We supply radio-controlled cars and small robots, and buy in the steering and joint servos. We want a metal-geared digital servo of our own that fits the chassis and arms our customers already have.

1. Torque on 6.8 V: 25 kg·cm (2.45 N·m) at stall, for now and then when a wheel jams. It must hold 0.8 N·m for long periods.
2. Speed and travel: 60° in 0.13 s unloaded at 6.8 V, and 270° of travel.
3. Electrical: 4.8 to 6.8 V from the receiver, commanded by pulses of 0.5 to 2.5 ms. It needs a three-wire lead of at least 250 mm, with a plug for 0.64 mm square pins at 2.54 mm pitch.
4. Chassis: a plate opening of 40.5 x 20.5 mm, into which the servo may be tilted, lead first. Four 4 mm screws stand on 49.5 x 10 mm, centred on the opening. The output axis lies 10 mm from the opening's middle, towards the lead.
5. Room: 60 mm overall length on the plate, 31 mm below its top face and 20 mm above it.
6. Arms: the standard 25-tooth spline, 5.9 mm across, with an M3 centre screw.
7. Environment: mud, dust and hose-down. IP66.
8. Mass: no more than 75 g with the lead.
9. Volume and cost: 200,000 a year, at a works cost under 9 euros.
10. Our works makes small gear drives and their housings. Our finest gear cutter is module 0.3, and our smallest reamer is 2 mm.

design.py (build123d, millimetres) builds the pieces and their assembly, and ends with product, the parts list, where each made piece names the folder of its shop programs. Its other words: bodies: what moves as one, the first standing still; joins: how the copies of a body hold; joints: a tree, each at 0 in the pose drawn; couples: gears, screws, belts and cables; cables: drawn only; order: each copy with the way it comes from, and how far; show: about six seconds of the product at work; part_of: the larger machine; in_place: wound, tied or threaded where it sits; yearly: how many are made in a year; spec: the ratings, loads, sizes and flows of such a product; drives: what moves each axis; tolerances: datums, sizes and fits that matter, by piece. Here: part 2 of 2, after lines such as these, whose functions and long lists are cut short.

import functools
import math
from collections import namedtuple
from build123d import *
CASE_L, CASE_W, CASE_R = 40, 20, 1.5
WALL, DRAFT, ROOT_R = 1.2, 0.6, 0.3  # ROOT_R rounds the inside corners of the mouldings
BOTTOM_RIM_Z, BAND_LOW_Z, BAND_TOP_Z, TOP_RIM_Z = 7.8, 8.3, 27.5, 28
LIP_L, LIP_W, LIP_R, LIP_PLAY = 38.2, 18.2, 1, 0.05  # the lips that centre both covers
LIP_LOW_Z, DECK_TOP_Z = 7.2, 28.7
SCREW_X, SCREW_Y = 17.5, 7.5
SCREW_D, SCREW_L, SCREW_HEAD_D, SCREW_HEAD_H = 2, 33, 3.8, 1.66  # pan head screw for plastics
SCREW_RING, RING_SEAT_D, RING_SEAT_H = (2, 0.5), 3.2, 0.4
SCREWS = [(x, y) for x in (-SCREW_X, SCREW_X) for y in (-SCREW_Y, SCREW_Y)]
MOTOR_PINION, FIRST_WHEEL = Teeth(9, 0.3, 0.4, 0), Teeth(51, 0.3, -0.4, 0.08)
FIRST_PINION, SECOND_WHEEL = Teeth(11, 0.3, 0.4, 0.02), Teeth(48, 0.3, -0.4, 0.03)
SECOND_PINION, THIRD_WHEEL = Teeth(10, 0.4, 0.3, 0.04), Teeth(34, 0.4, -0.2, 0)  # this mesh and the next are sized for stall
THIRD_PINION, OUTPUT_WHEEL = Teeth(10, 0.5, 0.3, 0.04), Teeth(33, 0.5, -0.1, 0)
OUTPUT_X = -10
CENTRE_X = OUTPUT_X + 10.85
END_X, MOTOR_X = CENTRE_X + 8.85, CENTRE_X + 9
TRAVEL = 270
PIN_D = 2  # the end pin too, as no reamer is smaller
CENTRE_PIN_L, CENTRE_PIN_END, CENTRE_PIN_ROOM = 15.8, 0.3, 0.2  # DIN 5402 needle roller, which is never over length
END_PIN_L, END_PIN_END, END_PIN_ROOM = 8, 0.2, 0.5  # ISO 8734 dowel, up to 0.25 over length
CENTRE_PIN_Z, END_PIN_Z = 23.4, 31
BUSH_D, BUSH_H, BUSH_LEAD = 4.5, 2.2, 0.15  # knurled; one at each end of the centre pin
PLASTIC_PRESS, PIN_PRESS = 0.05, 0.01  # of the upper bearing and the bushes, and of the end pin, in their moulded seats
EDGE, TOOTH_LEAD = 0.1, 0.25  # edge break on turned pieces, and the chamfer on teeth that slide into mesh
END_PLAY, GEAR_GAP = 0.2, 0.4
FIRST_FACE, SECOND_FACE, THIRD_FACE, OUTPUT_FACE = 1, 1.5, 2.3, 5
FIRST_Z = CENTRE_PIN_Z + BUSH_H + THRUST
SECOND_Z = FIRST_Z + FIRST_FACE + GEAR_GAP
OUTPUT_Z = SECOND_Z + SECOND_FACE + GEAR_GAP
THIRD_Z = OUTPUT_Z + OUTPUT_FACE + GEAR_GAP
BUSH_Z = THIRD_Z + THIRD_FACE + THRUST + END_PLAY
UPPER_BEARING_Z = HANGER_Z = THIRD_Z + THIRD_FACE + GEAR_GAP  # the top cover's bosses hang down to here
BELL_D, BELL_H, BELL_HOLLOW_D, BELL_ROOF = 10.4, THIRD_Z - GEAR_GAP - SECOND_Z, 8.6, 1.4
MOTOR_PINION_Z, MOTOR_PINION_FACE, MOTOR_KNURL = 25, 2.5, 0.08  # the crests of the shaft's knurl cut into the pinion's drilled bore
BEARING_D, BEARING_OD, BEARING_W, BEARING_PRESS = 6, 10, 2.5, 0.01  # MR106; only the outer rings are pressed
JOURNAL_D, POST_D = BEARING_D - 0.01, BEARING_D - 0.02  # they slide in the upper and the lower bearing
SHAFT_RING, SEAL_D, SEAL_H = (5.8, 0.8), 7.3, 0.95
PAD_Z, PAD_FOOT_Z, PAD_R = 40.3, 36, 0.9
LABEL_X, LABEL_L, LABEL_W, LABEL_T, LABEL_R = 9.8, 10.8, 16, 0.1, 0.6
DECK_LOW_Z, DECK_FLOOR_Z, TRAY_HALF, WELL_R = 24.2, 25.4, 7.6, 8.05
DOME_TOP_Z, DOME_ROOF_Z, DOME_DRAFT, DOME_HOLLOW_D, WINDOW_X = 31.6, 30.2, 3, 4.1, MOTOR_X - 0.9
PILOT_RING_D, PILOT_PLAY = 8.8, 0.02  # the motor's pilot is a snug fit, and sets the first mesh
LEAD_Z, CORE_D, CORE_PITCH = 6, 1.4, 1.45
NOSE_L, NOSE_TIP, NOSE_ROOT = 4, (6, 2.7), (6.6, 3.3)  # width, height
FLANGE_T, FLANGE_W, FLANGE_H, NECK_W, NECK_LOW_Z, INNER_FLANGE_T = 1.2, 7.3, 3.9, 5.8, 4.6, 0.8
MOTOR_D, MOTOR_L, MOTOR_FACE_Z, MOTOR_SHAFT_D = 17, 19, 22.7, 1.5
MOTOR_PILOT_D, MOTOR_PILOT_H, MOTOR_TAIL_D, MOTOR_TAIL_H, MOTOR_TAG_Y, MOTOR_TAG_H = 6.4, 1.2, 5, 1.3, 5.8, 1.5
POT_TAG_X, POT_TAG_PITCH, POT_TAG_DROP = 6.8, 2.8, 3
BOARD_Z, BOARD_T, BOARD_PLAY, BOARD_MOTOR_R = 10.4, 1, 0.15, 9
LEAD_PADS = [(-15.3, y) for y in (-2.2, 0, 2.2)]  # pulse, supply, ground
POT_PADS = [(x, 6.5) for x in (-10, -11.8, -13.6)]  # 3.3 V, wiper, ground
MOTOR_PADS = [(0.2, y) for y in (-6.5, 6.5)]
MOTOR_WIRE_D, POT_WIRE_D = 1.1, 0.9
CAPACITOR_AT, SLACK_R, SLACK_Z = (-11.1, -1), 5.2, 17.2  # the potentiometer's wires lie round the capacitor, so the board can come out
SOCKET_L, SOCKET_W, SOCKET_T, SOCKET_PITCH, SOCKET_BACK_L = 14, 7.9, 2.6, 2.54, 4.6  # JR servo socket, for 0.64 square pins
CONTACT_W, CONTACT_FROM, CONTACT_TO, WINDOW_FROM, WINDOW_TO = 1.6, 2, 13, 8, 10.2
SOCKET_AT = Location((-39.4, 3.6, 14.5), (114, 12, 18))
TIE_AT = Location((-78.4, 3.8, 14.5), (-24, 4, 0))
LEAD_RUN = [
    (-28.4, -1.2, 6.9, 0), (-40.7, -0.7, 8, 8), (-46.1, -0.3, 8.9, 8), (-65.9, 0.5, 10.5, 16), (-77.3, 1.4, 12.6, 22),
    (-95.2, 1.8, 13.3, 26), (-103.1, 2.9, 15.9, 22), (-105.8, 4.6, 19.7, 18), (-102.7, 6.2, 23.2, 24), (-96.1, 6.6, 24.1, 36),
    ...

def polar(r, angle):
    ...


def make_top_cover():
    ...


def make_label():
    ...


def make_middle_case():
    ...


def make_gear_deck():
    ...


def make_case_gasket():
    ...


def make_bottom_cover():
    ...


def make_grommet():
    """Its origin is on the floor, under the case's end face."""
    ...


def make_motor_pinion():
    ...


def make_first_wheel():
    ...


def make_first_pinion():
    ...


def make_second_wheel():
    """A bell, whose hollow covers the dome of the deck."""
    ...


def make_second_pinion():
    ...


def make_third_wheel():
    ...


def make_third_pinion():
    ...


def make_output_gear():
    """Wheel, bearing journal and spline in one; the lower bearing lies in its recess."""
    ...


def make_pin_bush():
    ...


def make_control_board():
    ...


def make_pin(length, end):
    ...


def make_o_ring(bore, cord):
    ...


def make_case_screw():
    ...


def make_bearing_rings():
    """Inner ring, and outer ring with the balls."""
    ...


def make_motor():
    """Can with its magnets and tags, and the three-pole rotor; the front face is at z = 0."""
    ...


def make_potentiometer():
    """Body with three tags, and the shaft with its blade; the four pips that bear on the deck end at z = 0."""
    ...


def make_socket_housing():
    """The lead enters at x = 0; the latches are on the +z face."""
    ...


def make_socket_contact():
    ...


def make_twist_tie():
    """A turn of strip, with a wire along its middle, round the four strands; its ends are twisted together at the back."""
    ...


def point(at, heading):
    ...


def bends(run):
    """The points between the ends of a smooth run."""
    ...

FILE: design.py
def lead_core(k):
    """Core k of the flat lead (0 orange, 1 red, 2 brown), from its hole in the board to its contact in the socket."""
    y, (pad_x, pad_y) = (k - 1) * CORE_PITCH, LEAD_PADS[k]
    mouth, contact = (Vector((SOCKET_AT * Location((x, (1 - k) * SOCKET_PITCH, 0))).position) for x in (-1, CONTACT_FROM))
    run = [Vector(-CASE_L / 2 - FLANGE_T - NOSE_L, y, LEAD_Z)]
    run += [Vector(at) + Vector(0, *polar(k * CORE_PITCH, -math.radians(twist))) for *at, twist in LEAD_RUN] + [mouth]
    return [point((pad_x, pad_y, BOARD_Z), (0, 0, -1)), point((WALL - CASE_L / 2, y, LEAD_Z), (-1, 0, 0)), point(run[0], (-1, 0, 0)),
            *bends(run), point(mouth, contact - mouth), point(contact, contact - mouth)]


def motor_wire(pad_x, pad_y):
    low_z, bend = MOTOR_FACE_Z - MOTOR_L - MOTOR_TAG_H / 2, 3.6
    return [point((pad_x, pad_y, BOARD_Z), (0, 0, -1)), point((pad_x, pad_y, low_z + bend), (0, 0, -1)), point((pad_x + bend, pad_y, low_z), (1, 0, 0)),
            point((MOTOR_X - 0.8, math.copysign(MOTOR_TAG_Y, pad_y), low_z), (1, 0, 0))]


def potentiometer_wire(k):
    centre, tag = Vector(*CAPACITOR_AT, SLACK_Z - 1.2 * k), Vector(OUTPUT_X + POT_TAG_X, (k - 1) * POT_TAG_PITCH, DECK_LOW_Z - POT_TAG_DROP)
    turns = [math.radians(angle) for angle in (135 + 15 * k, 215, 270 + 20 * k)]
    return [point((*POT_PADS[k], BOARD_Z + BOARD_T), (0, 0, 1)),
            *[point(centre + Vector(*polar(SLACK_R, a)), polar(1, a + math.pi / 2)) for a in turns], point(tag, (0, 0, 1))]


if __name__ == "__main__":
    gasket, screw, screw_ring, contact = make_case_gasket(), make_case_screw(), make_o_ring(*SCREW_RING), make_socket_contact()
    bush, (inner_ring, outer_ring) = make_pin_bush(), make_bearing_rings()
    motor_can, motor_rotor = make_motor()
    pot_body, pot_shaft = make_potentiometer()
    assembly = Compound(children=[
        Location() * make_middle_case(),  # Middle case-1
        Location() * make_top_cover(),  # Top cover-1
        Location() * make_bottom_cover(),  # Bottom cover-1
        Location() * make_gear_deck(),  # Gear deck-1
        Location((0, 0, (BAND_TOP_Z + TOP_RIM_Z) / 2)) * gasket,  # Case gasket-1
        Location((0, 0, (BOTTOM_RIM_Z + BAND_LOW_Z) / 2)) * gasket,  # Case gasket-2
        Location((-CASE_L / 2, 0, 0)) * make_grommet(),  # Grommet-1
        Location((LABEL_X, 0, PAD_Z)) * make_label(),  # Label-1
        *[Location((x, y, SCREW_HEAD_H), (180, 0, 0)) * screw for x, y in SCREWS],  # Case screw
        *[Location((x, y, SCREW_HEAD_H + RING_SEAT_H / 2)) * screw_ring for x, y in SCREWS],  # Screw seal
        Location((MOTOR_X, 0, MOTOR_FACE_Z)) * motor_can,  # Motor can-1
        Location((MOTOR_X, 0, MOTOR_FACE_Z)) * motor_rotor,  # Motor rotor-1
        Location((MOTOR_X, 0, MOTOR_PINION_Z)) * make_motor_pinion(),  # Motor pinion-1
        Location((CENTRE_X, 0, CENTRE_PIN_Z)) * make_pin(CENTRE_PIN_L, CENTRE_PIN_END),  # Centre pin-1
        Location((END_X, 0, END_PIN_Z)) * make_pin(END_PIN_L, END_PIN_END),  # End pin-1
        Location((CENTRE_X, 0, BUSH_Z)) * bush,  # Pin bush-1
        Location((CENTRE_X, 0, CENTRE_PIN_Z + BUSH_H), (180, 0, 0)) * bush,  # Pin bush-2
        Location((CENTRE_X, 0, FIRST_Z)) * make_first_wheel(),  # First wheel-1
        Location((CENTRE_X, 0, FIRST_Z + FIRST_FACE)) * make_first_pinion(),  # First pinion-1
        Location((END_X, 0, SECOND_Z), (0, 0, 180 / SECOND_WHEEL.count)) * make_second_wheel(),  # Second wheel-1
        Location((END_X, 0, SECOND_Z + BELL_H), (0, 0, 180 / SECOND_PINION.count)) * make_second_pinion(),  # Second pinion-1
        Location((CENTRE_X, 0, THIRD_Z)) * make_third_wheel(),  # Third wheel-1
        Location((CENTRE_X, 0, THIRD_Z), (180, 0, 180 / THIRD_PINION.count)) * make_third_pinion(),  # Third pinion-1
        Location((OUTPUT_X, 0, OUTPUT_Z)) * make_output_gear(),  # Output gear-1
        *[Location((OUTPUT_X, 0, z)) * inner_ring for z in (OUTPUT_Z, UPPER_BEARING_Z)],  # Bearing inner ring
        *[Location((OUTPUT_X, 0, z)) * outer_ring for z in (OUTPUT_Z, UPPER_BEARING_Z)],  # Bearing outer ring
        Location((OUTPUT_X, 0, UPPER_BEARING_Z + BEARING_W + SEAL_H - SHAFT_RING[1] / 2)) * make_o_ring(*SHAFT_RING),  # Shaft seal-1
        Location((OUTPUT_X, 0, DECK_LOW_Z)) * pot_body,  # Potentiometer-1
        Location((OUTPUT_X, 0, DECK_LOW_Z)) * pot_shaft,  # Potentiometer shaft-1
        Location((0, 0, BOARD_Z)) * make_control_board(),  # Control board-1
        SOCKET_AT * make_socket_housing(),  # Socket housing-1
        *[SOCKET_AT * Location((0, k * SOCKET_PITCH, 0)) * contact for k in (1, 0, -1)],  # Socket contact
        TIE_AT * make_twist_tie(),  # Twist tie-1
    ])


def made(folder, material, finish, **more):
    return {"folder": folder, "material": material, "finish": finish, **more}


def hinge(name, x, z, **more):
    return {"name": name, "type": "hinge", "on": "case", "moves": name, "at": [x, 0, z], "axis": [0, 0, 1], **more}


def mesh(fast, slow, pinion_teeth, wheel_teeth, copies):
    return {"follows": fast, "drive": slow, "ratio": -wheel_teeth.count / pinion_teeth.count, "between": copies}


BLACK, STEEL = "#242424 plastic", "case-hardening steel 16MnCr5"
MOTOR = f"brushed DC motor 17 x 19, 6.8 V, 21500 rpm, stall 11.2 mNm at 4 A, with varistor, knurled shaft 1.5, crests {MOTOR_SHAFT_D + MOTOR_KNURL:.2f}"
POTENTIOMETER = "rotary potentiometer 11 mm, 5 kOhm linear over 330 degrees, endless"
BEARING = "ball bearing MR106, 6 x 10 x 2.5"
SOCKET = "JR servo plug, 3 sockets at 2.54 mm, crimped"
SCREW_COPIES = [f"Case screw-{n}" for n in range(1, 5)]

product = {
    "name": "DS3225 metal gear digital servo, 25 kg cm",
    "yearly": 200000,
    "part_of": "radio-controlled car or robot",
    "pieces": {
        "Middle case": made("middle_case", "aluminium 6063-T6", "#d81e50 anodised aluminium"),
        "Top cover": made("top_cover", "PA6-GF30", BLACK),
        "Bottom cover": made("bottom_cover", "PA6-GF30", BLACK),
        "Gear deck": made("gear_deck", "PA6-GF30", BLACK),
        "Case gasket": made("case_gasket", "silicone", "#c8501e rubber"),
        "Grommet": made("grommet", "rubber EPDM", "black rubber"),
        "Label": made("label", "PET", "#f5503c plastic"),
        "Motor pinion": made("motor_pinion", "steel C45", "blackened steel"),
        "First wheel": made("first_wheel", "aluminium 6061-T6", "#8c9499 anodised aluminium"),
        "First pinion": made("first_pinion", STEEL, "blackened steel"),
        "Second wheel": made("second_wheel", "brass C360", "brass"),
        "Second pinion": made("second_pinion", STEEL, "blackened steel"),
        "Third wheel": made("third_wheel", "phosphor bronze", "bronze"),
        "Third pinion": made("third_pinion", STEEL, "blackened steel"),
        "Output gear": made("output_gear", "brass C260", "brass"),
        "Pin bush": made("pin_bush", "brass C360", "brass"),
        "Control board": made("control_board", "FR4", "green"),
        "Case screw": {"bought": f"TAPPING {SCREW_D}x{SCREW_L}", "material": "stainless steel A2", "finish": "steel"},
        "Screw seal": {"bought": "ORING 2x0.5", "material": "rubber NBR", "finish": "black rubber"},
        "Shaft seal": {"bought": "ORING 5.8x0.8", "material": "rubber NBR", "finish": "black rubber"},
        "Centre pin": {"bought": "hardened ground pin, needle roller DIN 5402 2 x 15.8", "material": "bearing steel 100Cr6", "finish": "steel"},
        "End pin": {"bought": "hardened ground dowel pin ISO 8734 2 x 8", "material": "bearing steel 100Cr6", "finish": "steel"},
        "Bearing inner ring": {"bought": BEARING, "material": "bearing steel 100Cr6", "finish": "steel", "grams": 0.2},
        "Bearing outer ring": {"bought": BEARING, "material": "bearing steel 100Cr6", "finish": "steel", "grams": 0.4},
        "Motor can": {"bought": MOTOR, "material": "steel", "finish": "zinc steel", "grams": 11},
        "Motor rotor": {"bought": MOTOR, "material": "steel", "finish": "steel", "grams": 6},
        "Potentiometer": {"bought": POTENTIOMETER, "material": "PBT-GF30", "finish": "black plastic", "grams": 0.9},
        "Potentiometer shaft": {"bought": POTENTIOMETER, "material": "PBT-GF30", "finish": "black plastic", "grams": 0.1},
        "Socket housing": {"bought": SOCKET, "material": "PA6", "finish": "black plastic", "grams": 0.25},
        "Socket contact": {"bought": SOCKET, "material": "phosphor bronze", "finish": "gold", "grams": 0.07},
        "Twist tie": {"bought": "twist tie, plastic-coated wire", "material": "PVC", "finish": "white plastic", "grams": 0.1},
    },
    # Deck and top cover set the gears' centres, each from its seat of the centre pin; their seats' depths and the lengths between set the end play.
    "tolerances": {
        "Gear deck": {"datums": [[-LIP_L / 2 + EDGE, 0, BAND_TOP_Z], [CENTRE_X, 0, CENTRE_PIN_Z + 1]],
                      "features": [{"at": at, "d": d, "position": 0.13} for at, d in (
                          ([OUTPUT_X, 0, OUTPUT_Z + 1], POST_D), ([END_X, 0, END_PIN_Z + 1], PIN_D - PIN_PRESS),
                          ([MOTOR_X, 0, MOTOR_FACE_Z + 1], MOTOR_PILOT_D + PILOT_PLAY))]},
        "Top cover": {"datums": [[SCREW_X - 1.3, SCREW_Y, DECK_TOP_Z], [CENTRE_X, 0, BUSH_Z + 1]],
                      "features": [{"at": [x, 0, HANGER_Z + 1], "d": d, "position": 0.13} for x, d in (
                          (OUTPUT_X, BEARING_OD - PLASTIC_PRESS), (END_X, PIN_D - PIN_PRESS))]},
        "Output gear": {"features": [{"at": [JOURNAL_D / 2, 0, UPPER_BEARING_Z - OUTPUT_Z + 1], "size": "h6"},
                                     {"at": [(BEARING_OD - BEARING_PRESS) / 2, 0, BEARING_W / 2], "size": "JS7"}]},
    },
    "bodies": {
        "case": [],
        "output": ["Output gear-1", "Bearing outer ring-1", "Bearing inner ring-2", "Potentiometer shaft-1"],
        "third gear": ["Third wheel-1", "Third pinion-1"],
        "second gear": ["Second wheel-1", "Second pinion-1"],
        "first gear": ["First wheel-1", "First pinion-1"],
        "rotor": ["Motor rotor-1", "Motor pinion-1"],
    },
    "joins": [
        ["First pinion-1", "First wheel-1", "press"], ["Second pinion-1", "Second wheel-1", "press"], ["Third pinion-1", "Third wheel-1", "press"],
        ["Motor pinion-1", "Motor rotor-1", "press"], ["Pin bush-2", "Gear deck-1", "press"],
        ["End pin-1", "Gear deck-1", "press"], ["End pin-1", "Top cover-1", "press"],  # light push fits; the two blind sockets keep it
        ["Pin bush-1", "Top cover-1", "press"], ["Bearing outer ring-1", "Output gear-1", "press"], ["Bearing outer ring-2", "Top cover-1", "press"],
        ["Motor can-1", "Middle case-1", "glue"], ["Potentiometer-1", "Gear deck-1", "glue"], ["Label-1", "Top cover-1", "glue"],
    ],
    "joints": [
        hinge("output", OUTPUT_X, UPPER_BEARING_Z, range=[-TRAVEL / 2, TRAVEL / 2]),
        hinge("third gear", CENTRE_X, THIRD_Z), hinge("second gear", END_X, SECOND_Z + BELL_H),
        hinge("first gear", CENTRE_X, FIRST_Z), hinge("rotor", MOTOR_X, MOTOR_FACE_Z),
    ],
    "couples": [
        mesh("third gear", "output", THIRD_PINION, OUTPUT_WHEEL, ["Third pinion-1", "Output gear-1"]),
        mesh("second gear", "third gear", SECOND_PINION, THIRD_WHEEL, ["Second pinion-1", "Third wheel-1"]),
        mesh("first gear", "second gear", FIRST_PINION, SECOND_WHEEL, ["First pinion-1", "Second wheel-1"]),
        mesh("rotor", "first gear", MOTOR_PINION, FIRST_WHEEL, ["Motor pinion-1", "First wheel-1"]),
    ],
    # Lead, fuse and bridge leave the motor 10.8 mNm at stall, and 277:1 at 82% makes that 2.45 N m; free, it gives 465 degrees a second.
    # A third of stall is the working load: held, with the gears' friction on its side, it takes 0.9 A and warms the winding by 50 K.
    # At stall the roots of the third and output wheels bear about 340 and 320 MPa nominal, and the centre pin 700 MPa. Teeth and pins run greased.
    "drives": [{"joint": "output", "by": ["Motor can-1", "Motor rotor-1"], "rated": 0.8, "peak": 2.45, "speed": 460, "brake": False}],

    # Supply: 4.8 to 6.8 V from the receiver, 1.3 A at the working load and 3.9 A for 2 s at most, by the red and brown cores (22 AWG) to J1.
    #   Through the resettable fuse F1 it feeds the H-bridge Q1 to Q4, which drives and brakes the motor by two wires from M1.
    #   The controller cuts back a stall and a hot motor. Cutting this supply stops the servo; it has no holding brake and no stop input.
    # 3.3 V: from the regulator U2, 5 mA, for the controller U1 and the potentiometer, whose three wires end at RV1.
    # Command: pulses of 0.5 to 2.5 ms on the orange core, to U1.
    "cables": [
        *[{"d": CORE_D, "finish": finish, "through": lead_core(k)} for k, finish in enumerate(("#ff9a1e plastic", "#e0201c plastic", "#46241e plastic"))],
        *[{"d": MOTOR_WIRE_D, "finish": "#f03814 plastic", "through": motor_wire(*pad)} for pad in MOTOR_PADS],
        *[{"d": POT_WIRE_D, "finish": "#f03814 plastic", "through": potentiometer_wire(k)} for k in range(3)],
    ],
    "order": [
        {"group": "first gear", "steps": [{"put": ["First pinion-1"]}, {"put": ["First wheel-1"], "from": [0, 0, -1], "travel": 5}]},
        {"group": "second gear", "steps": [{"put": ["Second wheel-1"]}, {"put": ["Second pinion-1"], "from": [0, 0, 1], "travel": 5}]},
        {"group": "third gear", "steps": [{"put": ["Third pinion-1"]}, {"put": ["Third wheel-1"], "from": [0, 0, 1], "travel": 5}]},
        {"group": "motor", "steps": [{"put": ["Motor can-1", "Motor rotor-1"]}, {"put": ["Motor pinion-1"], "from": [0, 0, 1], "travel": 6}]},
        {"group": "output", "steps": [{"put": ["Output gear-1"]}, {"put": ["Bearing outer ring-1", "Bearing inner ring-1"], "from": [0, 0, -1], "travel": 6}]},
        {"group": "top", "steps": [
            {"put": ["Top cover-1"]},
            {"put": ["Pin bush-1", "Shaft seal-1"], "from": [0, 0, -1], "travel": 16},  # the seal goes in with silicone grease
            {"put": ["Bearing outer ring-2", "Bearing inner ring-2"], "from": [0, 0, -1], "travel": 16}]},
        {"put": ["Middle case-1"]},
        {"put": ["Gear deck-1"], "from": [0, 0, 1], "travel": 10},
        {"put": ["Pin bush-2"], "from": [0, 0, 1], "travel": 10},
        {"put": ["@first gear"], "path": [[0, 0, DOME_ROOF_Z - END_PLAY - FIRST_FACE - FIRST_Z], [0, -22, 0]]},
        {"put": ["Centre pin-1", "End pin-1"], "from": [0, 0, 1], "travel": 12},
        {"put": ["@motor"], "from": [0, 0, -1], "travel": 28},
        {"put": ["@second gear"], "from": [0, 0, 1], "travel": 14},
        {"put": ["@output"], "from": [0, 0, 1], "travel": 14},
        # Set to neutral, the potentiometer is pushed in by its back while the output gear, still free to turn, is held down; then it is bonded.
        {"put": ["Potentiometer-1", "Potentiometer shaft-1"], "from": [0, 0, -1], "travel": 35},
        {"put": ["@third gear"], "from": [0, 0, 1], "travel": 18},
        {"put": ["Case gasket-1"], "from": [0, 0, 1], "travel": 22},
        {"put": ["@top"], "from": [0, 0, 1], "travel": 22},
        {"put": ["Case gasket-2"], "from": [0, 0, -1], "travel": 10},
        {"put": ["Control board-1"], "from": [0, 0, -1], "travel": 18},
        {"put": ["Grommet-1"], "from": [0, 0, -1], "travel": 10},  # it comes with the board, on the soldered lead
        {"put": ["Bottom cover-1"], "from": [0, 0, -1], "travel": 14},
        {"put": [f"Screw seal-{n}" for n in range(1, 5)], "from": [0, 0, -1], "travel": 5},  # each comes on its screw's shank
        {"put": SCREW_COPIES, "from": [0, 0, -1], "travel": 36},
        {"put": ["Label-1"], "from": [0, 0, 1], "travel": 8},
        # The contacts are crimped and latched before the lead is soldered to the board
        {"put": ["Socket housing-1", "Socket contact-1", "Socket contact-2", "Socket contact-3"], "from": [0, -1, 0], "travel": 20},
        {"put": ["Twist tie-1"], "in_place": "tied"},
    ],
    "show": [{"move": {"output": TRAVEL / 2}, "seconds": 1.2}, {"move": {"output": -TRAVEL / 2}, "seconds": 2},
             {"move": {"output": 60}, "seconds": 1.4}, {"move": {"output": -30}, "seconds": 0.8}, {"move": {"output": 0}, "seconds": 0.6}],
    "spec": {"grams": 60, "volts": 6.8, "ip": 66, "mates": [["Output gear-1", "M3"]],
             "loads": [{"joint": "output", "newton_metres": 2.45}]},
}
